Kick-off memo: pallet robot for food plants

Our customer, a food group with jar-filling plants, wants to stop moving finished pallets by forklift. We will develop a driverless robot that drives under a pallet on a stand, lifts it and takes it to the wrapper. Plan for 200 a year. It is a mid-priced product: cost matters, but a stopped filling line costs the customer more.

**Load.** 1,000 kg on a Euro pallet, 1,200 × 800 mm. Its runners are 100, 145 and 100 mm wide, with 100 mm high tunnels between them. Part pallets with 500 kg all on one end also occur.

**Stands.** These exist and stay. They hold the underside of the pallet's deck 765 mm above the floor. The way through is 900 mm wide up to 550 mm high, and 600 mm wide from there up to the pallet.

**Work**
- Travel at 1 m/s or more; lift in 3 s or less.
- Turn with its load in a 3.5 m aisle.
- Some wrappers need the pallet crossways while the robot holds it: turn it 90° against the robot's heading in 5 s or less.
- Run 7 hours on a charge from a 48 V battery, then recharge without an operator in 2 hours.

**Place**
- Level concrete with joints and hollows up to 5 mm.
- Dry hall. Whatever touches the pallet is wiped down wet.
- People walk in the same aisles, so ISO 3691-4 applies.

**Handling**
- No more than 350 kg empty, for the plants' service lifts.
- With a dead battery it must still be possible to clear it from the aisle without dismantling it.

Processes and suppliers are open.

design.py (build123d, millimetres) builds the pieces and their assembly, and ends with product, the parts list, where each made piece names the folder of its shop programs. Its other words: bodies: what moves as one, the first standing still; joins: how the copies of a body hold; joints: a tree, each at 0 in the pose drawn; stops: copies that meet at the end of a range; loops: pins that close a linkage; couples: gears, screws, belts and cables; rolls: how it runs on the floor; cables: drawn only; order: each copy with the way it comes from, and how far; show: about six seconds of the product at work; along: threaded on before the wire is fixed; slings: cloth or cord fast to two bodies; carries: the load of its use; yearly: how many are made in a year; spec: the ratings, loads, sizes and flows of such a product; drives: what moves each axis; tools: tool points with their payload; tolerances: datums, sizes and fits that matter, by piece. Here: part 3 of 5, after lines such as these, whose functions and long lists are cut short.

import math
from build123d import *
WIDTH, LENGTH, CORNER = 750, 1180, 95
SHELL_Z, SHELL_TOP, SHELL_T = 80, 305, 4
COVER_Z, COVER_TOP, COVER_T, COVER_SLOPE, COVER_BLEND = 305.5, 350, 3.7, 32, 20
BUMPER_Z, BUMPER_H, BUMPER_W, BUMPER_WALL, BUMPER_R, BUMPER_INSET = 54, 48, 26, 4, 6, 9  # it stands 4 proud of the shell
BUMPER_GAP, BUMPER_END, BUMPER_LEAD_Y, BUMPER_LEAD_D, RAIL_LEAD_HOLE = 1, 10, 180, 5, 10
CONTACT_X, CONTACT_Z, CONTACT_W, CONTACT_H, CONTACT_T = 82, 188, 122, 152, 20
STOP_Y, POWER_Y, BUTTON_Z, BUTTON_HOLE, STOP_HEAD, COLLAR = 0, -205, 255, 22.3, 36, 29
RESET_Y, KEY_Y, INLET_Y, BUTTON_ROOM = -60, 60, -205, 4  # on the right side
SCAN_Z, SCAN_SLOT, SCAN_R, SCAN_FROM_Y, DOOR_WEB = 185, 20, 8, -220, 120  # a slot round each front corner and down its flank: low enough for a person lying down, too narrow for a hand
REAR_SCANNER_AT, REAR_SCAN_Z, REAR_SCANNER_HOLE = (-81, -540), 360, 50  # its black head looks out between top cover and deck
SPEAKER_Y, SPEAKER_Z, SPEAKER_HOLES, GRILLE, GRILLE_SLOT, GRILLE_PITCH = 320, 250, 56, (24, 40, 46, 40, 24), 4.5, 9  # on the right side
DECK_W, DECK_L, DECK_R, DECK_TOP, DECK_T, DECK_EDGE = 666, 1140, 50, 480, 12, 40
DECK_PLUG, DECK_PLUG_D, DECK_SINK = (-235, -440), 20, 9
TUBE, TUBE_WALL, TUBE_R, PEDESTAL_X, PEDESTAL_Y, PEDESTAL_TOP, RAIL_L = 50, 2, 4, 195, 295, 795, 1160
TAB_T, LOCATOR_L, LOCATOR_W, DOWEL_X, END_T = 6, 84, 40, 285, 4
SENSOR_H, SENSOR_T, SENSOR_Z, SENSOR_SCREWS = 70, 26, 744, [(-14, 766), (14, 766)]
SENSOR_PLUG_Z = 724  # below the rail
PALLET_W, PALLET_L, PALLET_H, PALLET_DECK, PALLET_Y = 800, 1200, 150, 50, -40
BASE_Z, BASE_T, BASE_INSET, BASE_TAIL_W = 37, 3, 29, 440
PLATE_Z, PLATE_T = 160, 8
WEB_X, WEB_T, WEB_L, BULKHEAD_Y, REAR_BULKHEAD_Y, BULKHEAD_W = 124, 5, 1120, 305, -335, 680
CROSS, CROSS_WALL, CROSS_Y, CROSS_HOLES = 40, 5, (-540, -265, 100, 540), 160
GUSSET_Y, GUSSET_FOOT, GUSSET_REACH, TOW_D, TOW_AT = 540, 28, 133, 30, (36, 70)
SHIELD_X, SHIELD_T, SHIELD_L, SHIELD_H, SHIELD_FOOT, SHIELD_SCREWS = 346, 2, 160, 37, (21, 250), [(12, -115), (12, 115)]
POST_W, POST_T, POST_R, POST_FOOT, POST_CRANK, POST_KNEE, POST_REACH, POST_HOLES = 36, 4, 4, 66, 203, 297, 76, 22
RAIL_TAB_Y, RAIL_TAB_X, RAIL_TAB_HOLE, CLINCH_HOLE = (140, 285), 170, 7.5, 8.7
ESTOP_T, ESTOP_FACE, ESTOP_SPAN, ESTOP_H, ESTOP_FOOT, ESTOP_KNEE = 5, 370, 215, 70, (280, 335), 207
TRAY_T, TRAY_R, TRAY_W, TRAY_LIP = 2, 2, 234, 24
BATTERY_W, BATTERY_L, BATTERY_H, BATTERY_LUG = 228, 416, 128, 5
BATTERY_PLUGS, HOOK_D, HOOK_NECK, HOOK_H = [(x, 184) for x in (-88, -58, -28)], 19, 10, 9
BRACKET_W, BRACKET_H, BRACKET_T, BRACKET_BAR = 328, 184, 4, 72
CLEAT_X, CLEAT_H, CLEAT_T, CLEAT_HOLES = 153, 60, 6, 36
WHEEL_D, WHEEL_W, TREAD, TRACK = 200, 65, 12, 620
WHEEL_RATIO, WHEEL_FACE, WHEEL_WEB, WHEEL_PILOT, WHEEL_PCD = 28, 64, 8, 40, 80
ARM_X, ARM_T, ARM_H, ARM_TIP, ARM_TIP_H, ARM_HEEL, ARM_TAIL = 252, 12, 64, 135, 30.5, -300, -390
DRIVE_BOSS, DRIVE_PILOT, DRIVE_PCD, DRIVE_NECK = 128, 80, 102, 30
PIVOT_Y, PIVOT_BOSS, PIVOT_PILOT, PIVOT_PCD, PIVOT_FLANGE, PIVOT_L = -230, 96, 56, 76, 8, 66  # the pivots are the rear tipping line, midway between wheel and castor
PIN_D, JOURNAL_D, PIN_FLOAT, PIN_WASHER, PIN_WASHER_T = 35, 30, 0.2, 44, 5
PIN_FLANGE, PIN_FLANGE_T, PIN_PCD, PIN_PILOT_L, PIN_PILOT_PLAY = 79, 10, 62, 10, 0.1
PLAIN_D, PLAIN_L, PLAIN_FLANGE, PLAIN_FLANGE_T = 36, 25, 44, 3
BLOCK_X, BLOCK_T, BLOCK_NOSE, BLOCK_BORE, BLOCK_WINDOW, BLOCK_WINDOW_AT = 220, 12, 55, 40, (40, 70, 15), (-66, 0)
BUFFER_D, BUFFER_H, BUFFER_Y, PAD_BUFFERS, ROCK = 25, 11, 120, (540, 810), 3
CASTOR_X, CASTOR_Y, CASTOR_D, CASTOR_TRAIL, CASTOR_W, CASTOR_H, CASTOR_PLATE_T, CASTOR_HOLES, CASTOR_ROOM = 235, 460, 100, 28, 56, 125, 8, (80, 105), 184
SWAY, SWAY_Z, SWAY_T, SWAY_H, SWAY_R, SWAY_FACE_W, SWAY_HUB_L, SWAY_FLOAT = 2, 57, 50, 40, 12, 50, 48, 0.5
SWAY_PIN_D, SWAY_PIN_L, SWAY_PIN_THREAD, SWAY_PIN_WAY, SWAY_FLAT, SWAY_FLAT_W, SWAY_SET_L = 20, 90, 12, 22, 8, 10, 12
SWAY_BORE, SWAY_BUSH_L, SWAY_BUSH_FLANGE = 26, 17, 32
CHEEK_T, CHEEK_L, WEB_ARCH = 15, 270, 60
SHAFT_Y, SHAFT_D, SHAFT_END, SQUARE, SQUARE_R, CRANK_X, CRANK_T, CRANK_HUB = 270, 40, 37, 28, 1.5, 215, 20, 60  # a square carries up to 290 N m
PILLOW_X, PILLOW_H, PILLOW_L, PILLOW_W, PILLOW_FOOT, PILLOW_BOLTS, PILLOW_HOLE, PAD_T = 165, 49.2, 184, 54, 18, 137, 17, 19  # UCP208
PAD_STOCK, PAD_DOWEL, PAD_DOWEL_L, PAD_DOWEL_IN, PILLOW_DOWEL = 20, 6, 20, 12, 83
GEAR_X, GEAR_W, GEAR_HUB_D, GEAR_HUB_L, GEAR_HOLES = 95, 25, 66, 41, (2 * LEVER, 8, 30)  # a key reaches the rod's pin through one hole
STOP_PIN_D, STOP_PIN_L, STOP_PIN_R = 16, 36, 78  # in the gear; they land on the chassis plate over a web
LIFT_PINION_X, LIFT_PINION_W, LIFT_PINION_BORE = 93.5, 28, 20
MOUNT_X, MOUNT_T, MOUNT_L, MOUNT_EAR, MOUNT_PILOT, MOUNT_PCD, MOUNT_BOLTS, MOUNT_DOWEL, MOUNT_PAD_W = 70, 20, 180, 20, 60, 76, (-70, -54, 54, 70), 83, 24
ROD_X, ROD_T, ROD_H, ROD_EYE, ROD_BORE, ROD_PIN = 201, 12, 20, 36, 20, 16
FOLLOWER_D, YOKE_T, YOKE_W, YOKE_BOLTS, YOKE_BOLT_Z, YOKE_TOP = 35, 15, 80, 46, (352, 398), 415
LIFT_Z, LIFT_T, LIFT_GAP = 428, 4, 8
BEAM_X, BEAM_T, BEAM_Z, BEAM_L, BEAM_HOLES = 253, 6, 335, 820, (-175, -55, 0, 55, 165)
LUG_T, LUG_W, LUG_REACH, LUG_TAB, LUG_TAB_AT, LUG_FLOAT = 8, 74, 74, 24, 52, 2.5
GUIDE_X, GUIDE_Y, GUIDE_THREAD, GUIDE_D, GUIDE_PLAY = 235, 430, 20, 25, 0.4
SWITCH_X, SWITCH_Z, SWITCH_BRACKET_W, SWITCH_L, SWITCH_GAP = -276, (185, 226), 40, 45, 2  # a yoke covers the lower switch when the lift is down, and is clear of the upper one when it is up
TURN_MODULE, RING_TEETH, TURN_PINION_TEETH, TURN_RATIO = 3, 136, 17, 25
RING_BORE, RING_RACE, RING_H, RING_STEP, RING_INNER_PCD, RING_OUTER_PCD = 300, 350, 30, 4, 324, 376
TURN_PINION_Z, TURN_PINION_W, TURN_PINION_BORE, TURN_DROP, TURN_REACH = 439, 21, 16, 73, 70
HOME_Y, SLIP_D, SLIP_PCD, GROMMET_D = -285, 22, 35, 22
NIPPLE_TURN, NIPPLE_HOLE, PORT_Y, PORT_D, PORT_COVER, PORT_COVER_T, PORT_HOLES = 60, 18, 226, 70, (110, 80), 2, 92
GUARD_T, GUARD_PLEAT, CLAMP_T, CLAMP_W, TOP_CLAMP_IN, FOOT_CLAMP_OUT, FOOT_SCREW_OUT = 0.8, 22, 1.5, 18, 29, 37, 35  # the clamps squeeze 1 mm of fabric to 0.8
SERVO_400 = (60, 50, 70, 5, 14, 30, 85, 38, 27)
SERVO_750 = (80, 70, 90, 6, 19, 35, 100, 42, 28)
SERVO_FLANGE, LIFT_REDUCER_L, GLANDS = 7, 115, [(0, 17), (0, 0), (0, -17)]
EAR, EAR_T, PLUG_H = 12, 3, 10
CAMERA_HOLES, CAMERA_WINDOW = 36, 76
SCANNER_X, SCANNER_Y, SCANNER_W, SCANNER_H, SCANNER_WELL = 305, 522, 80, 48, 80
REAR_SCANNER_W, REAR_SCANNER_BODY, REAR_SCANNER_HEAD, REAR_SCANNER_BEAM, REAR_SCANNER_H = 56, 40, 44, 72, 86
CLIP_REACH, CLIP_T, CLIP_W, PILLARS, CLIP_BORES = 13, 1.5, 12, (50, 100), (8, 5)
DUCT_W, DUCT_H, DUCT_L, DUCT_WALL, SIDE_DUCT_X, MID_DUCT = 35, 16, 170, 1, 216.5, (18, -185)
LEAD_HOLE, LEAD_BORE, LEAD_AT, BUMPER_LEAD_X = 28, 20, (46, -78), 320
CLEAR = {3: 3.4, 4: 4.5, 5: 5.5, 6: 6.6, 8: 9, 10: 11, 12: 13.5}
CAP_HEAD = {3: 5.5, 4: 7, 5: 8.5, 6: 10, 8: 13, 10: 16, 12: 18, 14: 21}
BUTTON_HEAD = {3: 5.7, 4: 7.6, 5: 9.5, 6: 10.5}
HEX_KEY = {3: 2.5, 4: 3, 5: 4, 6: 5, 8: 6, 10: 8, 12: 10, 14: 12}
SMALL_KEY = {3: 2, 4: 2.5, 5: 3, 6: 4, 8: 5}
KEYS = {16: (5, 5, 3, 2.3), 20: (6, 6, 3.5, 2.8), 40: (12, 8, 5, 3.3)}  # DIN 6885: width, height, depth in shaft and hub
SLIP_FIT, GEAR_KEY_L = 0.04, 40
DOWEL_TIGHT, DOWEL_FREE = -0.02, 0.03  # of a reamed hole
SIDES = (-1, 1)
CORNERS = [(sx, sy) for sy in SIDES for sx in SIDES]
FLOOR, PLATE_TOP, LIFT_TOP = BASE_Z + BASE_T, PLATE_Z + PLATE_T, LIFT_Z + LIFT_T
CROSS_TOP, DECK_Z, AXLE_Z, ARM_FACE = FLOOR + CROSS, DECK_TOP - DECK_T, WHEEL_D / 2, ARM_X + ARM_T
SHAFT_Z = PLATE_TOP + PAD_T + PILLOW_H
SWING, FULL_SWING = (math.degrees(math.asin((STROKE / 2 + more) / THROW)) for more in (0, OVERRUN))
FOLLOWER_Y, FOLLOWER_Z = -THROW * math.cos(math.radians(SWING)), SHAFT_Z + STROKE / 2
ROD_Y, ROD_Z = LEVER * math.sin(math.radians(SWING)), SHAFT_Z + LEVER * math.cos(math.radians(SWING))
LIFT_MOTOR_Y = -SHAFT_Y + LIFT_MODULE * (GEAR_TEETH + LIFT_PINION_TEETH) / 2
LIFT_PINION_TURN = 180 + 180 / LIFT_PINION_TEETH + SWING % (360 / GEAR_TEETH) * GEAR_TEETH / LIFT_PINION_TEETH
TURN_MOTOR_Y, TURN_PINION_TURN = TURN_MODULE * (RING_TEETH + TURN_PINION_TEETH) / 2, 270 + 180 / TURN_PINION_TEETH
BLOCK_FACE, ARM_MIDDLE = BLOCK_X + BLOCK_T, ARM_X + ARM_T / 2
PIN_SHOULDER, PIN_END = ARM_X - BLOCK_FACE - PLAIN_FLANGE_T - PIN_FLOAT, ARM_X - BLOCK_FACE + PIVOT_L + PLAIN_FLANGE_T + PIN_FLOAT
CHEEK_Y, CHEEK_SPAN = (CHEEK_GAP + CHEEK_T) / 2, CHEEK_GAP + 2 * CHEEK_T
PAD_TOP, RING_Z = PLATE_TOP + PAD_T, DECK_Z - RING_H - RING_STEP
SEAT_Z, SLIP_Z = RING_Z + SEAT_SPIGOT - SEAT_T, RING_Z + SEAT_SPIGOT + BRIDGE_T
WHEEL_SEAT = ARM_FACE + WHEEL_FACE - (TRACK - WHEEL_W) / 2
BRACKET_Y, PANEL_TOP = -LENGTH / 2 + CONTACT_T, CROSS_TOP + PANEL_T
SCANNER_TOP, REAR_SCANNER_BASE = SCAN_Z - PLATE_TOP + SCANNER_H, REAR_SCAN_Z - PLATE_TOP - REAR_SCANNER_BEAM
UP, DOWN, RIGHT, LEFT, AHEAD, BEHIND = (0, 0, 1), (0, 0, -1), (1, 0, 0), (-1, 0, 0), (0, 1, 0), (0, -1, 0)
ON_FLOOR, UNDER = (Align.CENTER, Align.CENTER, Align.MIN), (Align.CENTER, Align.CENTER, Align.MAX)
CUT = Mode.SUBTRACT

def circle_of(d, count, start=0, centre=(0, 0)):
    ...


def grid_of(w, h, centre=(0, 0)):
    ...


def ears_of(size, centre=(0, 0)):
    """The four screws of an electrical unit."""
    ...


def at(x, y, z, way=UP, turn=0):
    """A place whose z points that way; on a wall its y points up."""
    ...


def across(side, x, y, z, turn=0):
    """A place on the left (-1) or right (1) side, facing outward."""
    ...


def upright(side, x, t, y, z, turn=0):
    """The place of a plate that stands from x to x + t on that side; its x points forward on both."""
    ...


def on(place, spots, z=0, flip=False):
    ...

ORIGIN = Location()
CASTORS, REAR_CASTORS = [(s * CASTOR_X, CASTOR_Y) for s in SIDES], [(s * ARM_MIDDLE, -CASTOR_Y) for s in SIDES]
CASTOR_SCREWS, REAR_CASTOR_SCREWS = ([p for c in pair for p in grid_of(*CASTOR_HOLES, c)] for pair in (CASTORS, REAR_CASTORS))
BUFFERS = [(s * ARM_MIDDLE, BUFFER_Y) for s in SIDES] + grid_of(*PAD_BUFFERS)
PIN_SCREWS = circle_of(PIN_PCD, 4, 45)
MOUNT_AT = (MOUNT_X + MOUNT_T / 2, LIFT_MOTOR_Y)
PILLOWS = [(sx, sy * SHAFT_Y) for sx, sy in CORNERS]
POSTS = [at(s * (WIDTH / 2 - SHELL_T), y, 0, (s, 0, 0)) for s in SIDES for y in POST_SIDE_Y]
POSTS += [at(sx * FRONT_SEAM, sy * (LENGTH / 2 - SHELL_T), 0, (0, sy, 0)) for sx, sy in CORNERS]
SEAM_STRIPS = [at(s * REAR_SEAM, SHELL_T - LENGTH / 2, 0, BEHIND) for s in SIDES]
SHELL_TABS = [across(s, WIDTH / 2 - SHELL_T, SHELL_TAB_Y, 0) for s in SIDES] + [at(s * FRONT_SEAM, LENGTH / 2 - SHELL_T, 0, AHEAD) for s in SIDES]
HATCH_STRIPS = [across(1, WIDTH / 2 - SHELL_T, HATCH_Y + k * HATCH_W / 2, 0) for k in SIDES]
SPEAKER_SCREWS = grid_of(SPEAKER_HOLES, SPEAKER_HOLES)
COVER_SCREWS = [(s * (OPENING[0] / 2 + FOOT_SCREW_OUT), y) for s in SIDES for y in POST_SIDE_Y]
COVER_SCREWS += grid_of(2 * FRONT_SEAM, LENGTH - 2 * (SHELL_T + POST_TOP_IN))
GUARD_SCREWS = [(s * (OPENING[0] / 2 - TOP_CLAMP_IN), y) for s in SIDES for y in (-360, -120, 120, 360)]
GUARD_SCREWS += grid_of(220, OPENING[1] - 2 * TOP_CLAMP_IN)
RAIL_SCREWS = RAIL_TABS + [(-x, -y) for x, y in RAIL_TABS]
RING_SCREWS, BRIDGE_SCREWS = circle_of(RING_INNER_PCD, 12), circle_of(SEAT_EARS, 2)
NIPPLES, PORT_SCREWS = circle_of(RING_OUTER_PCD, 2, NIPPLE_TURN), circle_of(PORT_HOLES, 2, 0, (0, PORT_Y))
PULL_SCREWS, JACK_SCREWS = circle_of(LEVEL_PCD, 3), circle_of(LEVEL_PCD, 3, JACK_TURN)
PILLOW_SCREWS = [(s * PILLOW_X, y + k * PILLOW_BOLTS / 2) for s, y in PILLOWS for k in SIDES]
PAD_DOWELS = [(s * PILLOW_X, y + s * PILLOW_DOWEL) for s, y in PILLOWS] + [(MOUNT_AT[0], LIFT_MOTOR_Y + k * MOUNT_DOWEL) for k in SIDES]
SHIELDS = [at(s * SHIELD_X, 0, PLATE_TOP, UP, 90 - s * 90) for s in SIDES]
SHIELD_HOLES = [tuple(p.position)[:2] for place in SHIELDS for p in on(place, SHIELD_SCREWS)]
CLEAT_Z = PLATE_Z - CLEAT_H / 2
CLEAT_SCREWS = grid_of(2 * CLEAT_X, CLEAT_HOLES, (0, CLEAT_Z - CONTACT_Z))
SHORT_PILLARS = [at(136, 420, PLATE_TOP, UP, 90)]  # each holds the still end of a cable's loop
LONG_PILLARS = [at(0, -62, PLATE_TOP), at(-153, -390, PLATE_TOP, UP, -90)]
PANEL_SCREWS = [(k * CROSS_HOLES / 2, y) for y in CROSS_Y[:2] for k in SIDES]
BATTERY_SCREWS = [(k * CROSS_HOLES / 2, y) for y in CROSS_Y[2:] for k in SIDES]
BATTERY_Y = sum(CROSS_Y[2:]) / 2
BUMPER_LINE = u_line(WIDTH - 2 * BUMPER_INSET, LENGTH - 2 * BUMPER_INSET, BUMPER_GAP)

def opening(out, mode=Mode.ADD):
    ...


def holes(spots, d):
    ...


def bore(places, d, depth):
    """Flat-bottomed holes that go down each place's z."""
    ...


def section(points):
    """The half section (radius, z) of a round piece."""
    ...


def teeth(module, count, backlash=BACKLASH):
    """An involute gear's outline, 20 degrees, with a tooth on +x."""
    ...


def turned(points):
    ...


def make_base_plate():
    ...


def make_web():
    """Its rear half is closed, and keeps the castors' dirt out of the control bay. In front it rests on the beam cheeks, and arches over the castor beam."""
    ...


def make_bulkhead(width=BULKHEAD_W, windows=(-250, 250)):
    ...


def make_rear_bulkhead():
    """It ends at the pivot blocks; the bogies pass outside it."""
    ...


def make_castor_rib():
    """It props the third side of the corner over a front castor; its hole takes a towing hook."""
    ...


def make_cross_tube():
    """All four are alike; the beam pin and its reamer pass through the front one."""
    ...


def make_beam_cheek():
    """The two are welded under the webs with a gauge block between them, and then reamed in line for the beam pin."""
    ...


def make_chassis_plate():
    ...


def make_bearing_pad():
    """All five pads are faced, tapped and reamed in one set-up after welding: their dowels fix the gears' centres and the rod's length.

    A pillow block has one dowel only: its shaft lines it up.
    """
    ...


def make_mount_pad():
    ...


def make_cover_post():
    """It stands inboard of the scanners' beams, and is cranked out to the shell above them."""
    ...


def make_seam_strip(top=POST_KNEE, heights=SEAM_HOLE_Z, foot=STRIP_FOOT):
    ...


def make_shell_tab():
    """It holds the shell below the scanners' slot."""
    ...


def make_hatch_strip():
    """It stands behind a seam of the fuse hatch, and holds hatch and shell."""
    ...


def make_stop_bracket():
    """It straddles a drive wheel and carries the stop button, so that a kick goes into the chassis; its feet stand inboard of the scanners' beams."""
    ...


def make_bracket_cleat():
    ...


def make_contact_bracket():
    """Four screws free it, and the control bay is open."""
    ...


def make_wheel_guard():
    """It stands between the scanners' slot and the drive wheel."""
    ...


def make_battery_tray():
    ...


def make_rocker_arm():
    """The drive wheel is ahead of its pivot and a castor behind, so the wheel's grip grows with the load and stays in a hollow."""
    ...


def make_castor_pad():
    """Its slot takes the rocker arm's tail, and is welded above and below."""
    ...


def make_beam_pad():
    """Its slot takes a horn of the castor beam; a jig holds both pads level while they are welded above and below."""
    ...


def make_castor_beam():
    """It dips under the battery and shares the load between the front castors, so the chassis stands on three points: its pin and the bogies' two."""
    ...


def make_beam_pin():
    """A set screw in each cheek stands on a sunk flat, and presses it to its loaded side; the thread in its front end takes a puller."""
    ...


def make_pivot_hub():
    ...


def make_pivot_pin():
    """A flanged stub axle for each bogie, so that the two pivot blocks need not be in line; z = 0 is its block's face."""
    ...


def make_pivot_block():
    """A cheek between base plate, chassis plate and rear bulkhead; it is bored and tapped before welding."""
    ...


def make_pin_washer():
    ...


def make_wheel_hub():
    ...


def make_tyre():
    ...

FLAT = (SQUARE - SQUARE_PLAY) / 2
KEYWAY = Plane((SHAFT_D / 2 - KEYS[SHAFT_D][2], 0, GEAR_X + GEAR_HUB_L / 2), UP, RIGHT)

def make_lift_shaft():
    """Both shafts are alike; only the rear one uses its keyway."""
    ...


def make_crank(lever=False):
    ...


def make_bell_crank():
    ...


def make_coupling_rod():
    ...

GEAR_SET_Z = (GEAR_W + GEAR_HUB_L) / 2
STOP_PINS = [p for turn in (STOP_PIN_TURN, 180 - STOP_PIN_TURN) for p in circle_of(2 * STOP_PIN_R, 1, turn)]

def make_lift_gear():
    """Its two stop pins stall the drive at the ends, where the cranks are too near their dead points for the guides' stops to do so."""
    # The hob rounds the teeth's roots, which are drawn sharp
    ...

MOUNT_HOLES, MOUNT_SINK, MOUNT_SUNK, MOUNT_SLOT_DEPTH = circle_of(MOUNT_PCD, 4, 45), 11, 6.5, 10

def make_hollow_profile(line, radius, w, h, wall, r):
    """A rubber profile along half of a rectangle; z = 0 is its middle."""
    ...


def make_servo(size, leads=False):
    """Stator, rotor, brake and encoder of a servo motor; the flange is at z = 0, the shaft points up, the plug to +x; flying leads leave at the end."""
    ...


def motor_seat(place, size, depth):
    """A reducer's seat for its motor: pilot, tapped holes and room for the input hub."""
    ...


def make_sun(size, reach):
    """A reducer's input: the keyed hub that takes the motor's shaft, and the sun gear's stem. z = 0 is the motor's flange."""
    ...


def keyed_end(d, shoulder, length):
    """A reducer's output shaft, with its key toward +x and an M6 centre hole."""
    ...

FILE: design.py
def make_wheel_reducer():
    """Case and output of the in-wheel planetary; z = 0 is the rocker arm's face."""
    pilot = DRIVE_PILOT / 2 - 0.02
    with BuildPart() as case:
        revolve(section([(6.5, -DRIVE_NECK), (pilot - 1, -DRIVE_NECK), (pilot, 1 - DRIVE_NECK), (pilot, 0), (61, 0), (61, 14), (52, 14), (52, 49.8), (38.05, 49.8), (38.05, 17.8), (6.5, 17.8)]), Axis.Z)
        motor_seat(at(0, 0, -DRIVE_NECK, DOWN), SERVO_400, 35.2)
        bore(on(ORIGIN, circle_of(DRIVE_PCD, 6), 0, True), 8, 12)
    with BuildPart() as output:
        revolve(section([(6.5, 18), (38, 18), (38, 50), (50, 50), (50, WHEEL_FACE), (WHEEL_PILOT / 2 - 0.02, WHEEL_FACE), (WHEEL_PILOT / 2 - 0.02, WHEEL_FACE + 6), (WHEEL_PILOT / 2 - 1, WHEEL_FACE + 7), (0, WHEEL_FACE + 7), (0, 41), (6.5, 41)]), Axis.Z)
        bore(on(ORIGIN, circle_of(WHEEL_PCD, 8), WHEEL_FACE), 6, 11)
    return case.part, output.part


def make_lift_reducer():
    """Case and output of the lift's planetary; z = 0 is the motor mount's face."""
    shoulder = LIFT_PINION_X - MOUNT_X
    with BuildPart() as case:
        Cylinder(45, LIFT_REDUCER_L - 30, align=UNDER)
        Cylinder(MOUNT_PILOT / 2 - 0.02, 12, align=ON_FLOOR)
        with BuildSketch(Plane.XY.offset(-LIFT_REDUCER_L)):
            RectangleRounded(SERVO_750[0], SERVO_750[0], 5)
        extrude(amount=30)
        revolve(section([(0, 12), (13.05, 12), (13.05, -17.8), (32.05, -17.8), (32.05, -68.2), (6.5, -68.2), (6.5, -90), (0, -90)]), Axis.Z, mode=CUT)
        motor_seat(at(0, 0, -LIFT_REDUCER_L, DOWN), SERVO_750, 40.2)
        bore(on(ORIGIN, MOUNT_HOLES), 6, 14)
    with BuildPart() as output:
        revolve(section([(0, shoulder), (13, shoulder), (13, -18), (32, -18), (32, -68), (6.5, -68), (6.5, -39), (0, -39)]), Axis.Z)
        keyed_end(LIFT_PINION_BORE, shoulder, LIFT_PINION_W - 1)
    return case.part, output.part


def make_turn_reducer():
    """Case and output of the right-angle planetary; z = 0 is the lift plate's underside, the motor lies toward +x."""
    shoulder = TURN_PINION_Z - LIFT_Z
    with BuildPart() as case:
        with BuildSketch():
            RectangleRounded(62, 62, 5)
        extrude(amount=-TURN_DROP - 31)
        Cylinder(SERVO_400[1] / 2, 3, align=ON_FLOOR)
        with BuildSketch(Plane(at(0, 0, -TURN_DROP, RIGHT))):
            RectangleRounded(SERVO_400[0], SERVO_400[0], 5)
        extrude(amount=TURN_REACH)
        revolve(section([(0, 3), (11.05, 3), (11.05, -15.8), (24.05, -15.8), (24.05, -46.2), (11.05, -46.2), (11.05, -88), (0, -88)]), Axis.Z, mode=CUT)
        motor_seat(at(TURN_REACH, 0, -TURN_DROP, RIGHT), SERVO_400, 35.2)
        bore([at(TURN_REACH, 0, -TURN_DROP, RIGHT)], 13, TURN_REACH)
        bore(on(ORIGIN, circle_of(SERVO_400[2], 4, 45)), 5, 10)
    with BuildPart() as output:
        revolve(section([(0, shoulder), (11, shoulder), (11, -16), (24, -16), (24, -46), (11, -46), (11, -86), (0, -86)]), Axis.Z)
        keyed_end(TURN_PINION_BORE, shoulder, TURN_PINION_W - 1)
    return case.part, output.part

def make_slewing_ring():
    race, middle = RING_RACE / 2, (RING_H + RING_STEP) / 2
    track = lambda r: [(r, middle - 5), (r + 5, middle), (r, middle + 5)]
    with BuildPart() as inner:
        revolve(section([(RING_BORE / 2, 0), (race - 0.1, 0), *track(race - 0.1), (race - 0.1, RING_H), (RING_BORE / 2, RING_H)]), Axis.Z)
        bore(on(ORIGIN, RING_SCREWS, 0, True), 8, 18)
    with BuildPart() as outer:
        extrude(Pos(0, 0, RING_STEP) * teeth(TURN_MODULE, RING_TEETH), RING_H, dir=UP)
        revolve(section([(0, 0), (race, 0), *track(race), (race, 2 * RING_H), (0, 2 * RING_H)]), Axis.Z, mode=CUT)
        bore(on(ORIGIN, circle_of(RING_OUTER_PCD, 12, 15), RING_STEP + RING_H), 8, 18)
        bore(on(ORIGIN, NIPPLES, RING_STEP + RING_H), 6, 8)
        bore(on(ORIGIN, NIPPLES, RING_STEP + RING_H), 4, middle + 3)
        bore([Rot(0, 0, NIPPLE_TURN + turn) * at(RING_OUTER_PCD / 2, 0, middle, RIGHT) for turn in (0, 180)], 3, RING_OUTER_PCD - RING_RACE)
    return inner.part, outer.part


def make_grease_nipple():
    """DIN 71412 A, M6; z = 0 is its seat."""
    with BuildPart() as part:
        revolve(section([(0, -5.5), (2.5, -5.5), (3, -5), (3, 0), (2.2, 3), (2.2, 4.5), (3.25, 6), (3.25, 6.5), (2, 9), (0, 9)]), Axis.Z)
        with BuildSketch():
            RegularPolygon(3.5, 6, major_radius=False)
        extrude(amount=3)
        Hole(0.75)
    return part.part


def make_castor(d, trail, wide, high, plate_t, spread, hole):
    """Top plate, fork and twin wheels; the origin is on the floor, under the swivel."""
    r, w, under, crown = d / 2, wide / 2, high - plate_t, d + 3
    race = lambda play: section([(0, under), (30 + play, under), (30 + play, under - 3), (34 + play, under - 6), (30 + play, under - 9), (30 + play, under - 11 - play), (0, under - 11 - play)])
    with BuildPart() as plate:
        with BuildSketch(Plane.XY.offset(high)):
            RectangleRounded(spread[0] + 28, spread[1] + 28, 12)
            holes(grid_of(*spread), hole)
        extrude(amount=-plate_t)
        revolve(race(0), Axis.Z)
    with BuildPart() as fork:
        with BuildSketch(Plane.YZ):
            Polygon((-trail - 17, r + 5), (-trail + 14, r - 10), (30, crown), (30, crown + 2), (-34, crown + 2), align=None)
            with Locations((-trail, r)):
                Circle(18)
        extrude(amount=w + 6, both=True)
        Box(wide, 200, 2 * crown, mode=CUT)
        with Locations((0, 0, crown)):
            Cylinder(w + 14, under - 1 - crown, align=ON_FLOOR)
        revolve(race(0.1), Axis.Z, mode=CUT)
        with Locations(at(0, -trail, r, RIGHT)):
            Cylinder(7.5, wide + 12)
            with Locations((0, 0, -w - 9), (0, 0, w + 9)):
                Cylinder(11, 6)
    with BuildPart() as wheels:
        half = [(16, 1.5), (r - 4, 1.5), (r, 5.5), (r, w - 6), (r - 4, w - 2), (r - 14, w - 2), (r - 18, w - 8), (20, w - 8), (16, w - 0.2), (7.55, w - 0.2)]
        revolve(section([(a, -b) for a, b in half[::-1]] + half), Axis.Z)
    return plate.part, fork.part, wheels.part


def make_pillow_block():
    """UCP208: housing and inner ring; the collar is toward +z."""
    with BuildPart() as housing:
        with Locations((0, -PILLOW_H, 0)):
            Box(PILLOW_L, PILLOW_FOOT, PILLOW_W, align=(Align.CENTER, Align.MIN, Align.CENTER))
        with BuildSketch():
            Circle(49)
            Polygon((-54, PILLOW_FOOT - PILLOW_H), (54, PILLOW_FOOT - PILLOW_H), (48, 8), (-48, 8), align=None)
        extrude(amount=17, both=True)
        revolve(section([(0, -20), (26.55, -20), (26.55, -6.1), (31.1, 0), (26.55, 6.1), (26.55, 20), (0, 20)]), Axis.Z, mode=CUT)
        bore([at(k * PILLOW_BOLTS / 2, PILLOW_FOOT - PILLOW_H, 0, AHEAD) for k in SIDES], PILLOW_HOLE, PILLOW_FOOT)
        bore([at(PILLOW_DOWEL, PILLOW_FOOT - PILLOW_H, 0, AHEAD)], PAD_DOWEL + DOWEL_FREE, PILLOW_FOOT)
    with BuildPart() as inner:
        revolve(section([(SHAFT_D / 2, -19), (26.5, -19), (26.5, -6), (31, 0), (26.5, 6), (26.5, 30.2), (SHAFT_D / 2, 30.2)]), Axis.Z)
        bore([at(27, 0, 24, RIGHT)], 8, 10)
    return housing.part, inner.part


def hex_socket(z, size, depth):
    with BuildSketch(Plane.XY.offset(z)) as socket:
        RegularPolygon(size / 2, 6, major_radius=False)
    extrude(socket.sketch, -depth, mode=CUT)


def make_cam_follower():
    """Stud and roller; z = 0 is the crank's face."""
    with BuildPart() as stud:
        revolve(section([(0, -19), (7, -19), (8, -18), (8, 0), (13.5, 0), (13.5, 2.4), (10, 2.4), (10, 18.6), (13.5, 18.6), (13.5, 20.5), (0, 20.5)]), Axis.Z)
        hex_socket(20.5, 8, 6)
    return stud.part, turned([(10.05, 2.5), (FOLLOWER_D / 2, 2.5), (FOLLOWER_D / 2, 18.5), (10.05, 18.5)])


def make_shoulder_screw():
    """ISO 7379, 16 x 16; z = 0 is the shoulder."""
    with BuildPart() as part:
        revolve(section([(0, -18), (5, -18), (6, -17), (6, 0), (ROD_PIN / 2 - 0.025, 0), (ROD_PIN / 2 - 0.025, 16), (12, 16), (12, 27), (0, 27)]), Axis.Z)
        hex_socket(27, 8, 6)
    return part.part


def make_rod_bush():
    """It is pressed in on a mandrel, which sizes its bore."""
    return turned([(ROD_PIN / 2, -1.8), (ROD_BORE / 2 + 0.025, -1.8), (ROD_BORE / 2 + 0.025, ROD_T), (13, ROD_T), (13, ROD_T + 1.8), (ROD_PIN / 2, ROD_T + 1.8)])


def make_key(d, length):
    with BuildPart() as part:
        with BuildSketch():
            SlotOverall(length - 0.04, KEYS[d][0] - 0.02)
        extrude(amount=KEYS[d][1])
    return part.part


def make_pivot_bush(journal=JOURNAL_D, d=PLAIN_D, length=PLAIN_L, flange=PLAIN_FLANGE):
    """It is pressed in on a mandrel, which sizes its bore; z = 0 is the hub's face."""
    inside, outside = journal / 2, d / 2 + 0.025
    return turned([(inside, -PLAIN_FLANGE_T), (flange / 2, -PLAIN_FLANGE_T), (flange / 2, 0), (outside, 0), (outside, length), (inside, length)])


def make_beam_bush():
    """It is pressed in on a mandrel, which sizes its bore."""
    return make_pivot_bush(SWAY_PIN_D, SWAY_BORE, SWAY_BUSH_L, SWAY_BUSH_FLANGE)


def make_dowel(d, length):
    edge = d / 10
    return turned([(0, 0), (d / 2 - edge, 0), (d / 2, edge), (d / 2, length - edge), (d / 2 - edge, length), (0, length)])


def make_buffer():
    return turned([(0, -8), (3, -8), (3, 0), (BUFFER_D / 2, 0), (BUFFER_D / 2, BUFFER_H - 2), (BUFFER_D / 2 - 2, BUFFER_H), (0, BUFFER_H)])


def make_bellows():
    """z = 0 is the top cover. Each fold is a ring between two outlines."""
    high = LIFT_TOP - COVER_TOP
    folds = [(GUARD_PLEAT if k % 2 == 0 else GUARD_PLEAT - 14, (high + GUARD_T) * k / 6) for k in range(7)]
    with BuildPart() as part:
        for thin, mode in ((0, Mode.ADD), (1.2, CUT)):
            for out, z in folds:
                with BuildSketch(Plane.XY.offset(z)):
                    opening(out - thin)
            loft(ruled=True, mode=mode)
        with BuildSketch():
            opening(FOOT_CLAMP_OUT + CLAMP_W / 2)
            opening(GUARD_PLEAT - 1.5, CUT)
            holes(COVER_SCREWS, 10)
            holes([REAR_SCANNER_AT], REAR_SCANNER_HOLE)
        extrude(amount=GUARD_T)
        with BuildSketch(Plane.XY.offset(high)):
            opening(GUARD_PLEAT - 1.5)
            opening(-TOP_CLAMP_IN - CLAMP_W / 2, CUT)
            holes(GUARD_SCREWS, CLEAR[4])
        extrude(amount=GUARD_T)
    return part.part


def make_unit(size, plugs, fins=0, aerials=False):
    """An electrical unit on a flange with four screws, with keyed plugs on top."""
    w, d, h = size
    with BuildPart() as part:
        with BuildSketch():
            RectangleRounded(w, d + 2 * EAR, 3)
            holes(ears_of(size), CLEAR[4])
        extrude(amount=EAR_T)
        with BuildSketch():
            RectangleRounded(w, d, 4)
        extrude(amount=h)
        if fins:
            with Locations((0, 0, EAR_T + 3)):
                with GridLocations(w, (d - 16) / fins, 2, fins):
                    Box(8, (d - 16) / fins / 2, h, align=ON_FLOOR, mode=CUT)
        with BuildSketch(Plane.XY.offset(h)):
            with Locations(*plugs):
                RectangleRounded(14, 16, 2)
        extrude(amount=PLUG_H)
        if aerials:
            with Locations(*[(k * (w / 2 - 16), d / 2 - 18, h) for k in SIDES]):
                Cylinder(5, 70, align=ON_FLOOR)
    return part.part


def make_battery():
    """Its plugs and its two screws are at the door; it slides out forward."""
    with BuildPart() as part:
        Box(BATTERY_W, BATTERY_L, BATTERY_H, align=ON_FLOOR)
        fillet(part.edges().filter_by(Axis.Z), 8)
        with BuildSketch():
            RectangleRounded(CROSS_HOLES + 30, CROSS_Y[3] - CROSS_Y[2] + 22, 5)
            holes([(x, y - BATTERY_Y) for x, y in BATTERY_SCREWS[2:]], CLEAR[6])
            with Locations(*[(x, y - BATTERY_Y - 10) for x, y in BATTERY_SCREWS[:2]]):
                SlotCenterToCenter(22, HOOK_NECK + 1, rotation=90, mode=CUT)
        extrude(amount=BATTERY_LUG)
        with Locations(*on(ORIGIN, BATTERY_PLUGS, BATTERY_H)):
            Box(22, 24, PLUG_H, align=ON_FLOOR)
        with Locations((0, BATTERY_L / 2, 70)):
            Box(110, 40, 14)
        with Locations((0, BATTERY_L / 2 + 7, 70)):
            Box(86, 14, 14, mode=CUT)
    return part.part


SCANNER_PLUG = at(-SCANNER_W / 2 - PLUG_H, 27, SCANNER_TOP - 17, LEFT)


def make_scanner():
    """Housing and window; it hangs window down, looks toward +x, and z = 0 is the chassis plate."""
    neck = SCAN_Z - PLATE_TOP + 14
    with BuildPart() as housing:
        with BuildSketch(Plane.XY.offset(neck)) as plan:
            Rectangle(SCANNER_W, SCANNER_W)
            fillet(plan.vertices().group_by(Axis.X)[-1], 18)
        extrude(amount=SCANNER_TOP - neck)
        bore(on(ORIGIN, PULL_SCREWS, SCANNER_TOP), 5, 10)
        with Locations(SCANNER_PLUG):
            Cylinder(7, PLUG_H, align=UNDER)
    return housing.part, turned([(0, neck), (28, neck), (34, neck - 28), (37, neck - 28), (37, neck - 38), (33, neck - 42), (0, neck - 42)])


REAR_SCANNER_PLUG = at(0, REAR_SCANNER_W / 2 + PLUG_H, REAR_SCANNER_BASE + REAR_SCANNER_BODY / 2, AHEAD)


def make_rear_scanner():
    """Housing and window; it stands window up, looks toward -y, and z = 0 is the chassis plate."""
    r, neck, top = REAR_SCANNER_HEAD / 2, REAR_SCANNER_BASE + REAR_SCANNER_BEAM - 10, REAR_SCANNER_BASE + REAR_SCANNER_H
    with BuildPart() as housing:
        with BuildSketch(Plane.XY.offset(REAR_SCANNER_BASE)) as plan:
            Rectangle(REAR_SCANNER_W, REAR_SCANNER_W)
            fillet(plan.vertices().group_by(Axis.Y)[0], 18)
        extrude(amount=REAR_SCANNER_BODY)
        with Locations((0, 0, neck)):
            Cylinder(r, neck - REAR_SCANNER_BASE, align=UNDER)
        bore(on(ORIGIN, PULL_SCREWS, REAR_SCANNER_BASE, True), 5, 10)
        with Locations(REAR_SCANNER_PLUG):
            Cylinder(7, PLUG_H, align=UNDER)
    return housing.part, turned([(0, neck), (r, neck), (r - 3, top - 2), (r - 5, top), (0, top)])


def make_bumper():
    """A safety edge with sealed ends, bent to its rail; the contact strip in its hollow is not drawn"""
    with BuildPart() as part:
        add(make_hollow_profile(BUMPER_LINE, CORNER - BUMPER_INSET, BUMPER_W, BUMPER_H, BUMPER_WALL, BUMPER_R))
        with BuildSketch(Plane.XZ.offset(BUMPER_GAP)):
            with Locations(*[(x, 0) for x, _ in BUMPER_LINE[::3]]):
                RectangleRounded(BUMPER_W - BUMPER_WALL, BUMPER_H - BUMPER_WALL, BUMPER_R - BUMPER_WALL / 2)
        extrude(amount=BUMPER_END)
        bore([at(BUMPER_LINE[0][0] - BUMPER_W / 2, -BUMPER_LEAD_Y, 0, LEFT)], BUMPER_LEAD_D, BUMPER_WALL)
    return part.part


CAMERA_PLUG = at(0, -36, -20, BEHIND)


def make_camera():
    with BuildPart() as part:
        with BuildSketch():
            RectangleRounded(52, 52, 5)
        extrude(amount=-42)
        Cylinder(17, 60, align=UNDER)
        bore(on(ORIGIN, grid_of(CAMERA_HOLES, CAMERA_HOLES)), 5, 10)
        with Locations(CAMERA_PLUG):
            Cylinder(6, PLUG_H, align=UNDER)
    return part.part


def make_speaker():
    with BuildPart() as part:
        with BuildSketch():
            RectangleRounded(SPEAKER_HOLES + 12, SPEAKER_HOLES + 12, 6)
            holes(SPEAKER_SCREWS, 4)
        extrude(amount=-6)
        Cylinder(27, 26, align=UNDER)
        Cone(8, 25, 10, align=UNDER, mode=CUT)
    return part.part


def make_button(head, high):
    """A 22 mm panel button; z = 0 is the panel's face."""
    return turned([(0, -18), (11, -18), (11, 0), (COLLAR / 2, 0), (COLLAR / 2, high / 3), (head / 2 - 4, high / 3), (head / 2, high / 2), (head / 2, high - 3), (head / 2 - 4, high), (0, high)])


def make_contact_block():
    """It screws onto a button from inside; z = 0 is the panel's back."""
    with BuildPart() as part:
        Cylinder(15, 8, align=UNDER)
        with Locations((0, 0, -8)):
            Box(30, 30, 28, align=UNDER)
        bore([ORIGIN], 22, 16)
    return part.part


def make_proximity_switch(nose):
    """M12 x 1, with its lock nut seated on z = 0; it senses toward -z."""
    with BuildPart() as part:
        with Locations((0, 0, -nose)):
            Cylinder(6, SWITCH_L, align=ON_FLOOR)
        with BuildSketch():
            RegularPolygon(8.5, 6, major_radius=False)
        extrude(amount=4)
    return part.part


def make_slip_ring():
    with BuildPart() as case:
        Cylinder(SLIP_D / 2, 30, align=UNDER)
        with BuildSketch():
            Circle(22.5)
            holes(circle_of(SLIP_PCD, 3), CLEAR[4])
        extrude(amount=2.5)
        bore([Pos(0, 0, 2.5)], 12.1, 26)
    return case.part, turned([(0, -23.4), (6, -23.4), (6, DECK_TOP - SLIP_Z + 4), (0, DECK_TOP - SLIP_Z + 4)])


def make_grommet():
    """Drawn at its free size: it grips the slip ring's rotor."""
    return turned([(5.8, -DECK_T), (GROMMET_D / 2 + 0.3, -DECK_T), (GROMMET_D / 2 + 0.3, 0), (15, 0), (14, 2.5), (5.8, 2.5)])


def make_plate_grommet():
    """Drawn at its free size; z = 0 is the chassis plate's top."""
    r, lip = LEAD_HOLE / 2 + 0.15, LEAD_HOLE / 2 + 3
    return turned([(LEAD_BORE / 2, 2), (lip, 2), (lip, 0), (r, 0), (r, -PLATE_T), (r + 0.8, -PLATE_T), (r - 1, -PLATE_T - 2), (LEAD_BORE / 2, -PLATE_T - 2)])


def make_cable_duct():
    """Base and snap-on lid are drawn as one"""
    with BuildPart() as part:
        with BuildSketch(Plane.XZ):
            with Locations((0, DUCT_H / 2)):
                RectangleRounded(DUCT_W, DUCT_H, 1.5)
                Rectangle(DUCT_W - 2 * DUCT_WALL, DUCT_H - 2 * DUCT_WALL, mode=CUT)
        extrude(amount=DUCT_L / 2, both=True)
    return part.part


def make_cable_clip(d):
    """A rubber-lined P-clip; the cable runs along x."""
    with BuildPart() as part:
        with BuildSketch(Plane.YZ):
            with Locations((-7, 0)):
                Rectangle(CLIP_REACH + 7, CLIP_T, align=(Align.MIN, Align.MIN))
            with Locations((CLIP_REACH, d / 2 + CLIP_T)):
                Circle(d / 2 + CLIP_T)
                Circle(d / 2 + 0.05, mode=CUT)
        extrude(amount=CLIP_W / 2, both=True)
        bore([Pos(0, 0, CLIP_T)], CLEAR[6], CLIP_T)
    return part.part


def make_deck_plug():
    with BuildPart() as part:
        revolve(section([(0, -10), (DECK_PLUG_D / 2 - 0.5, -10), (DECK_PLUG_D / 2, -9), (DECK_PLUG_D / 2, 0), (22, 0), (20, 2), (8, 3), (0, 3)]), Axis.Z)
        hex_socket(3, 8, 6)
    return part.part


def make_pallet_sensor():
    """It looks up at the pallet's deck; z = 0 is the rail's end plate."""
    with BuildPart() as part:
        with BuildSketch() as face:
            Rectangle(TUBE, SENSOR_H)
            fillet(face.vertices().group_by(Axis.Y)[0], 16)
            holes([(x, z - SENSOR_Z) for x, z in SENSOR_SCREWS], CLEAR[4])
        extrude(amount=SENSOR_T)
        chamfer(part.faces().sort_by(Axis.Z)[-1].outer_wire().edges(), 2)
        bore(on(ORIGIN, [(x, z - SENSOR_Z) for x, z in SENSOR_SCREWS], SENSOR_T), 8, 5)
        bore([at(0, SENSOR_H / 2, SENSOR_T / 2, AHEAD)], 14, 1)
        with Locations((0, SENSOR_PLUG_Z - SENSOR_Z, 0)):
            Cylinder(5, PLUG_H, align=UNDER)
    return part.part


def make_pallet():
    """A plastic Euro pallet on three runners; z = 0 is its deck's underside."""
    drop = PALLET_H - PALLET_DECK
    with BuildPart() as part:
        with BuildSketch():
            RectangleRounded(PALLET_W, PALLET_L, 15)
        extrude(amount=PALLET_DECK)
        with BuildSketch():
            with Locations(*[(s * (PALLET_W - 100) / 2, 0) for s in SIDES]):
                RectangleRounded(100, PALLET_L, 15)
            RectangleRounded(145, PALLET_L, 15)
        extrude(amount=-drop)
        with Locations(*[(0, s * 264, 0) for s in SIDES]):
            Box(PALLET_W, 382, drop - 22, align=UNDER, mode=CUT)
        with Locations(*[(x, 0, PALLET_DECK) for x in (-230, -80, 80, 230)]):
            Box(36, PALLET_L, 12, align=UNDER, mode=CUT)
    return part.part


# ======== Standard parts: a screw's origin is under its head, or on top of a sunk one, and its shank points down
def shank(d, length, start=0):
    edge = min(0.12 * d, 0.6)
    return [(0, -length), (d / 2 - edge, -length), (d / 2, edge - length), (d / 2, -start)]


def make_cap_screw(d, length):
    head = CAP_HEAD[d] / 2
    with BuildPart() as part:
        revolve(section([*shank(d, length), (head, 0), (head, 0.9 * d), (head - 0.1 * d, d), (0, d)]), Axis.Z)
        hex_socket(d, HEX_KEY[d], 0.55 * d)
    return part.part


def make_button_screw(d, length):
    head = BUTTON_HEAD[d] / 2
    with BuildPart() as part:
        revolve(section([*shank(d, length), (head, 0), (head, 0.08 * d), (0.9 * head, 0.22 * d), (0.42 * d, 0.55 * d), (0, 0.55 * d)]), Axis.Z)
        hex_socket(0.55 * d, SMALL_KEY[d], 0.35 * d)
    return part.part


def make_sunk_screw(d, length):
    with BuildPart() as part:
        revolve(section([*shank(d, length, 0.62 * d), (1.12 * d, 0), (0, 0)]), Axis.Z)
        hex_socket(0, SMALL_KEY[d], 0.44 * d)
    return part.part


def make_set_screw(d, length):
    with BuildPart() as part:
        revolve(section([*shank(d, length), (0, 0)]), Axis.Z)
        hex_socket(0, d / 2, 3.5)
    return part.part


def make_spacer(d, flats, length, stud):
    """A hexagon spacer, male below and female above."""
    with BuildPart() as part:
        with BuildSketch():
            RegularPolygon(flats / 2, 6, major_radius=False)
        extrude(amount=length)
        Cylinder(d / 2, stud, align=UNDER)
        bore([Pos(0, 0, length)], d, 2 * d)
    return part.part


def make_clinch_nut():
    return turned([(3, -0.9), (CLINCH_HOLE / 2, -0.9), (CLINCH_HOLE / 2, 0), (5.5, 0), (5.5, 4), (3, 4)])


def make_tube_ring(outer, inner, length):
    return turned([(inner / 2, 0), (outer / 2, 0), (outer / 2, length), (inner / 2, length)])


# ---- Places of the mechanism
DRIVE_PLACES = [across(s, ARM_FACE, 0, AXLE_Z) for s in SIDES]
WHEEL_MOTORS = [across(s, ARM_FACE - DRIVE_NECK, 0, AXLE_Z) for s in SIDES]
WHEELS = [across(s, (TRACK - WHEEL_W) / 2, 0, AXLE_Z) for s in SIDES]
PIVOTS = [across(s, ARM_X, PIVOT_Y, AXLE_Z) for s in SIDES]
PINS = [across(s, BLOCK_FACE, PIVOT_Y, AXLE_Z) for s in SIDES]
SWAY_PLACE = at(0, CASTOR_Y, SWAY_Z, AHEAD)
LUG_PLACES = [Location(Plane((sx * GUIDE_X, sy * GUIDE_Y, BEAM_Z - LUG_T * (sx == sy)), (sx, 0, 0), (0, 0, sx * sy))) for sx, sy in CORNERS]
SHAFTS = [at(0, s * SHAFT_Y, SHAFT_Z, RIGHT, -SWING) for s in SIDES]
CRANKS = [upright(s, CRANK_X, CRANK_T, y, SHAFT_Z, -SWING) for s, y in PILLOWS]
PILLOW_PLACES = [across(s, PILLOW_X, y, SHAFT_Z) for s, y in PILLOWS]
FOLLOWERS = [across(s, CRANK_X + CRANK_T, y + FOLLOWER_Y, FOLLOWER_Z) for s, y in PILLOWS]
LIFT_REDUCER = at(MOUNT_X, LIFT_MOTOR_Y, SHAFT_Z, RIGHT)
LIFT_MOTOR = LIFT_REDUCER * Pos(0, 0, -LIFT_REDUCER_L)
LIFT_PINION_PLACE = at(LIFT_PINION_X, LIFT_MOTOR_Y, SHAFT_Z, RIGHT, LIFT_PINION_TURN)
TURN_REDUCER = at(0, TURN_MOTOR_Y, LIFT_Z, UP, 90)
TURN_MOTOR = at(0, TURN_MOTOR_Y + TURN_REACH, LIFT_Z - TURN_DROP, BEHIND)
TURN_PINION_PLACE = at(0, TURN_MOTOR_Y, TURN_PINION_Z, UP, TURN_PINION_TURN)
WASHERS = [LIFT_PINION_PLACE * Pos(0, 0, LIFT_PINION_W), TURN_PINION_PLACE * Pos(0, 0, TURN_PINION_W)]
HOOKS = on(ORIGIN, BATTERY_SCREWS[:2], CROSS_TOP + TRAY_T) + on(ORIGIN, PANEL_SCREWS[2:], CROSS_TOP)
HALVES = [Rot(0, 0, 0), Rot(0, 0, 180)]
FLANKS = HALVES[::-1]
CLIPS = [p * Pos(0, 0, length) for places, length in zip((SHORT_PILLARS, LONG_PILLARS), PILLARS) for p in places]
CONTACTS = at(CONTACT_X, BRACKET_Y, CONTACT_Z, BEHIND)
REAR, FRONT = (at(0, s * (LENGTH / 2 - SHELL_T), 0, (0, s, 0)) for s in SIDES)
BUTTONS = [across(s, x, y, BUTTON_Z) for s, x, y in ((-1, ESTOP_FACE, STOP_Y), (1, ESTOP_FACE, STOP_Y), (-1, WIDTH / 2, POWER_Y), (1, ESTOP_FACE, RESET_Y), (1, ESTOP_FACE, KEY_Y))]
BLOCKS = [p * Pos(0, 0, -t) for p, t in zip(BUTTONS, (ESTOP_T, ESTOP_T, SHELL_T, ESTOP_T, ESTOP_T))]
INLET = across(1, WIDTH / 2, INLET_Y, BUTTON_Z)
PALLET_SENSORS = [at(s * PEDESTAL_X, -RAIL_L / 2 - END_T, SENSOR_Z, BEHIND) for s in SIDES]

if __name__ == "__main__":
    cap, button = make_cap_screw, make_button_screw
    stator, rotor, brake, encoder = make_servo(SERVO_400)
    big_stator, big_rotor, big_brake, big_encoder = make_servo(SERVO_750)
    wheel_case, wheel_output = make_wheel_reducer()
    lift_case, lift_output = make_lift_reducer()
    turn_case, turn_output = make_turn_reducer()
    inner_race, outer_race = make_slewing_ring()
    castor_plate, castor_fork, castor_wheels = make_castor(CASTOR_D, CASTOR_TRAIL, CASTOR_W, CASTOR_H, CASTOR_PLATE_T, CASTOR_HOLES, CLEAR[10])
    pillow_housing, pillow_ring = make_pillow_block()
    follower_stud, follower_roller = make_cam_follower()
    scanner_housing, scanner_window = make_scanner()
    rear_scanner_housing, rear_scanner_window = make_rear_scanner()
    slip_case, slip_rotor = make_slip_ring()
    small_motors = WHEEL_MOTORS + [TURN_MOTOR]

    def put(piece, places):
        return [place * piece for place in places]

    assembly = Compound(children=[
        Pos(0, 0, BASE_Z) * make_base_plate(),  # Base plate-1
        *put(make_clinch_nut(), on(ORIGIN, RAIL_SCREWS, FLOOR)),  # Clinch nut
        at(0, BULKHEAD_Y + WEB_T / 2, FLOOR, BEHIND) * make_bulkhead(),  # Bulkhead-1
        at(0, REAR_BULKHEAD_Y + WEB_T / 2, FLOOR, BEHIND) * make_rear_bulkhead(),  # Rear bulkhead-1
        *put(make_web(), [upright(s, WEB_X, WEB_T, 0, FLOOR) for s in SIDES]),  # Web
        *put(make_beam_cheek(), [SWAY_PLACE * Pos(0, 0, s * CHEEK_Y - CHEEK_T / 2) for s in SIDES]),  # Beam cheek
        *put(make_castor_rib(), [at(s * (WEB_X + WEB_T), GUSSET_Y + s * WEB_T / 2, FLOOR, (0, -s, 0)) for s in SIDES]),  # Castor rib
        *put(make_pivot_block(), [upright(s, BLOCK_X, BLOCK_T, PIVOT_Y, AXLE_Z) for s in SIDES]),  # Pivot block
        *put(make_cross_tube(), [Pos(0, y, FLOOR + CROSS / 2) for y in CROSS_Y]),  # Cross tube
        Pos(0, BATTERY_Y, CROSS_TOP) * make_battery_tray(),  # Battery tray-1

        Pos(0, 0, PLATE_Z) * make_chassis_plate(),  # Chassis plate-1
        *put(make_bearing_pad(), [at(s * PILLOW_X, y, PLATE_TOP, UP, 90 - s * 90) for s, y in PILLOWS]),  # Bearing pad
        Pos(*MOUNT_AT, PLATE_TOP) * make_mount_pad(),  # Mount pad-1
        *put(make_cover_post(), POSTS),  # Cover post
        *put(make_shell_tab(), [p * Pos(0, 0, -POST_T) for p in SHELL_TABS]),  # Shell tab
        *put(make_seam_strip(), [p * Pos(0, 0, -POST_T) for p in SEAM_STRIPS]),  # Seam strip
        *put(make_hatch_strip(), [p * Pos(0, 0, -POST_T) for p in HATCH_STRIPS]),  # Hatch strip
        *put(make_stop_bracket(), FLANKS),  # Stop bracket
        *put(make_bracket_cleat(), [at(s * CLEAT_X, -WEB_L / 2, CLEAT_Z, BEHIND, 90 - s * 90) for s in SIDES]),  # Bracket cleat
        at(0, BRACKET_Y + BRACKET_T, CONTACT_Z, BEHIND) * make_contact_bracket(),  # Contact bracket-1
        *put(cap(6, 10), on(at(0, BRACKET_Y, CONTACT_Z, BEHIND), CLEAT_SCREWS)),  # Cleat screw

        *put(make_rocker_arm(), [upright(s, ARM_X, ARM_T, 0, AXLE_Z) for s in SIDES]),  # Rocker arm
        *put(make_castor_pad(), on(ORIGIN, REAR_CASTORS, CASTOR_H)),  # Castor pad
        *put(make_pivot_hub(), PIVOTS),  # Pivot hub
        *put(cap(8, 20), [q for p in PIVOTS for q in on(p, circle_of(PIVOT_PCD, 4, 45), ARM_T + PIVOT_FLANGE)]),  # Hub screw
        *put(make_pivot_bush(), [q for p in PIVOTS for q in (p, p * at(0, 0, PIVOT_L, DOWN))]),  # Pivot bush
        *put(make_pivot_pin(), PINS),  # Pivot pin
        *put(cap(8, 20), [q for p in PINS for q in on(p, PIN_SCREWS, PIN_FLANGE_T)]),  # Pin flange screw
        *put(make_pin_washer(), [p * Pos(0, 0, PIN_END) for p in PINS]),  # Pin washer
        *put(cap(10, 25), [p * Pos(0, 0, PIN_END + PIN_WASHER_T) for p in PINS]),  # Pin screw
        *put(make_buffer(), on(ORIGIN, BUFFERS, PLATE_Z, True)),  # Bump buffer
        *put(make_wheel_guard(), SHIELDS),  # Wheel guard
        *put(button(5, 10), on(ORIGIN, SHIELD_HOLES, PLATE_TOP + SHIELD_T)),  # Guard screw

        *put(wheel_case, DRIVE_PLACES),  # Wheel reducer case
        *put(wheel_output, DRIVE_PLACES),  # Wheel reducer carrier
        *put(make_sun(SERVO_400, DRIVE_NECK + 40), WHEEL_MOTORS),  # Wheel reducer sun
        *put(cap(8, 20), [q for p in DRIVE_PLACES for q in on(p, circle_of(DRIVE_PCD, 6), -ARM_T, True)]),  # Wheel reducer screw
        *put(stator, small_motors),  # Motor stator
        *put(rotor, small_motors),  # Motor rotor
        *put(brake, small_motors),  # Motor brake
        *put(make_servo(SERVO_400, leads=True)[3], WHEEL_MOTORS),  # Wheel encoder
        TURN_MOTOR * encoder,  # Motor encoder-1
        *put(cap(5, 16), [q for p in small_motors for q in on(p, circle_of(SERVO_400[2], 4, 45), -SERVO_FLANGE, True)]),  # Motor screw
        *put(make_wheel_hub(), WHEELS),  # Wheel hub
        *put(make_tyre(), WHEELS),  # Tyre
        *put(cap(6, 16), [q for p in WHEELS for q in on(p, circle_of(WHEEL_PCD, 8), WHEEL_SEAT + WHEEL_WEB)]),  # Wheel screw
        SWAY_PLACE * make_castor_beam(),  # Castor beam-1
        *put(make_beam_pad(), [at(x, y, CASTOR_H, UP, s * 90) for s, (x, y) in zip(SIDES, CASTORS)]),  # Beam pad
        *put(make_beam_bush(), [at(0, CASTOR_Y + s * SWAY_HUB_L / 2, SWAY_Z, (0, -s, 0)) for s in SIDES]),  # Beam bush
        SWAY_PLACE * make_beam_pin(),  # Beam pin-1
        *put(make_set_screw(6, SWAY_SET_L), [at(0, CASTOR_Y + s * CHEEK_Y, SWAY_Z - SWAY_FLAT - SWAY_SET_L, DOWN) for s in SIDES]),  # Beam set screw
        *put(castor_plate, on(ORIGIN, CASTORS)),  # Castor plate
        *put(castor_fork, on(ORIGIN, CASTORS)),  # Castor fork
        *put(castor_wheels, [at(x, y - CASTOR_TRAIL, CASTOR_D / 2, RIGHT) for x, y in CASTORS]),  # Castor wheels
        *put(cap(10, 20), on(ORIGIN, CASTOR_SCREWS, CASTOR_H - CASTOR_PLATE_T, True)),  # Castor screw
        *put(castor_plate, on(ORIGIN, REAR_CASTORS)),  # Rear castor plate
        *put(castor_fork, on(ORIGIN, REAR_CASTORS)),  # Rear castor fork
        *put(castor_wheels, [at(x, y - CASTOR_TRAIL, CASTOR_D / 2, RIGHT) for x, y in REAR_CASTORS]),  # Rear castor wheels
        *put(cap(10, 20), on(ORIGIN, REAR_CASTOR_SCREWS, CASTOR_H - CASTOR_PLATE_T, True)),  # Rear castor screw

        *put(make_lift_shaft(), SHAFTS),  # Lift shaft
        *put(pillow_housing, PILLOW_PLACES),  # Pillow block
        *put(pillow_ring, [p * Rot(0, 0, 90) for p in PILLOW_PLACES]),  # Pillow block ring
        *put(make_set_screw(8, 8), [p * at(0, (SHAFT_D - SLIP_FIT) / 2 + 8, 24, AHEAD) for p in PILLOW_PLACES]),  # Ring set screw
        *put(make_tube_ring(28, 15, 2.5), on(ORIGIN, PILLOW_SCREWS, PAD_TOP + PILLOW_FOOT)),  # Pillow washer
        *put(cap(14, 35), on(ORIGIN, PILLOW_SCREWS, PAD_TOP + PILLOW_FOOT + 2.5)),  # Pillow screw
        *put(make_dowel(PAD_DOWEL, PAD_DOWEL_L), on(ORIGIN, PAD_DOWELS, PAD_TOP - PAD_DOWEL_IN)),  # Pad dowel
        *put(make_crank(), CRANKS[::2]),  # Crank
        *put(make_bell_crank(), CRANKS[1::2]),  # Bell crank
        *put(make_set_screw(6, 12), [p * at(FLAT + 12, 0, CRANK_T / 2, RIGHT) for p in CRANKS]),  # Crank set screw
        SHAFTS[0] * Pos(0, 0, GEAR_X) * make_lift_gear(),  # Lift gear-1
        *put(make_dowel(STOP_PIN_D, STOP_PIN_L), on(SHAFTS[0], STOP_PINS, GEAR_X)),  # Stop pin
        SHAFTS[0] * Location(KEYWAY) * make_key(SHAFT_D, GEAR_KEY_L),  # Gear key-1
        SHAFTS[0] * at(SHAFT_D / 2 + 3 + 10, 0, GEAR_X + GEAR_SET_Z, RIGHT) * make_set_screw(8, 10),  # Gear set screw-1
        at(ROD_X, ROD_Y, ROD_Z, RIGHT) * make_coupling_rod(),  # Coupling rod-1
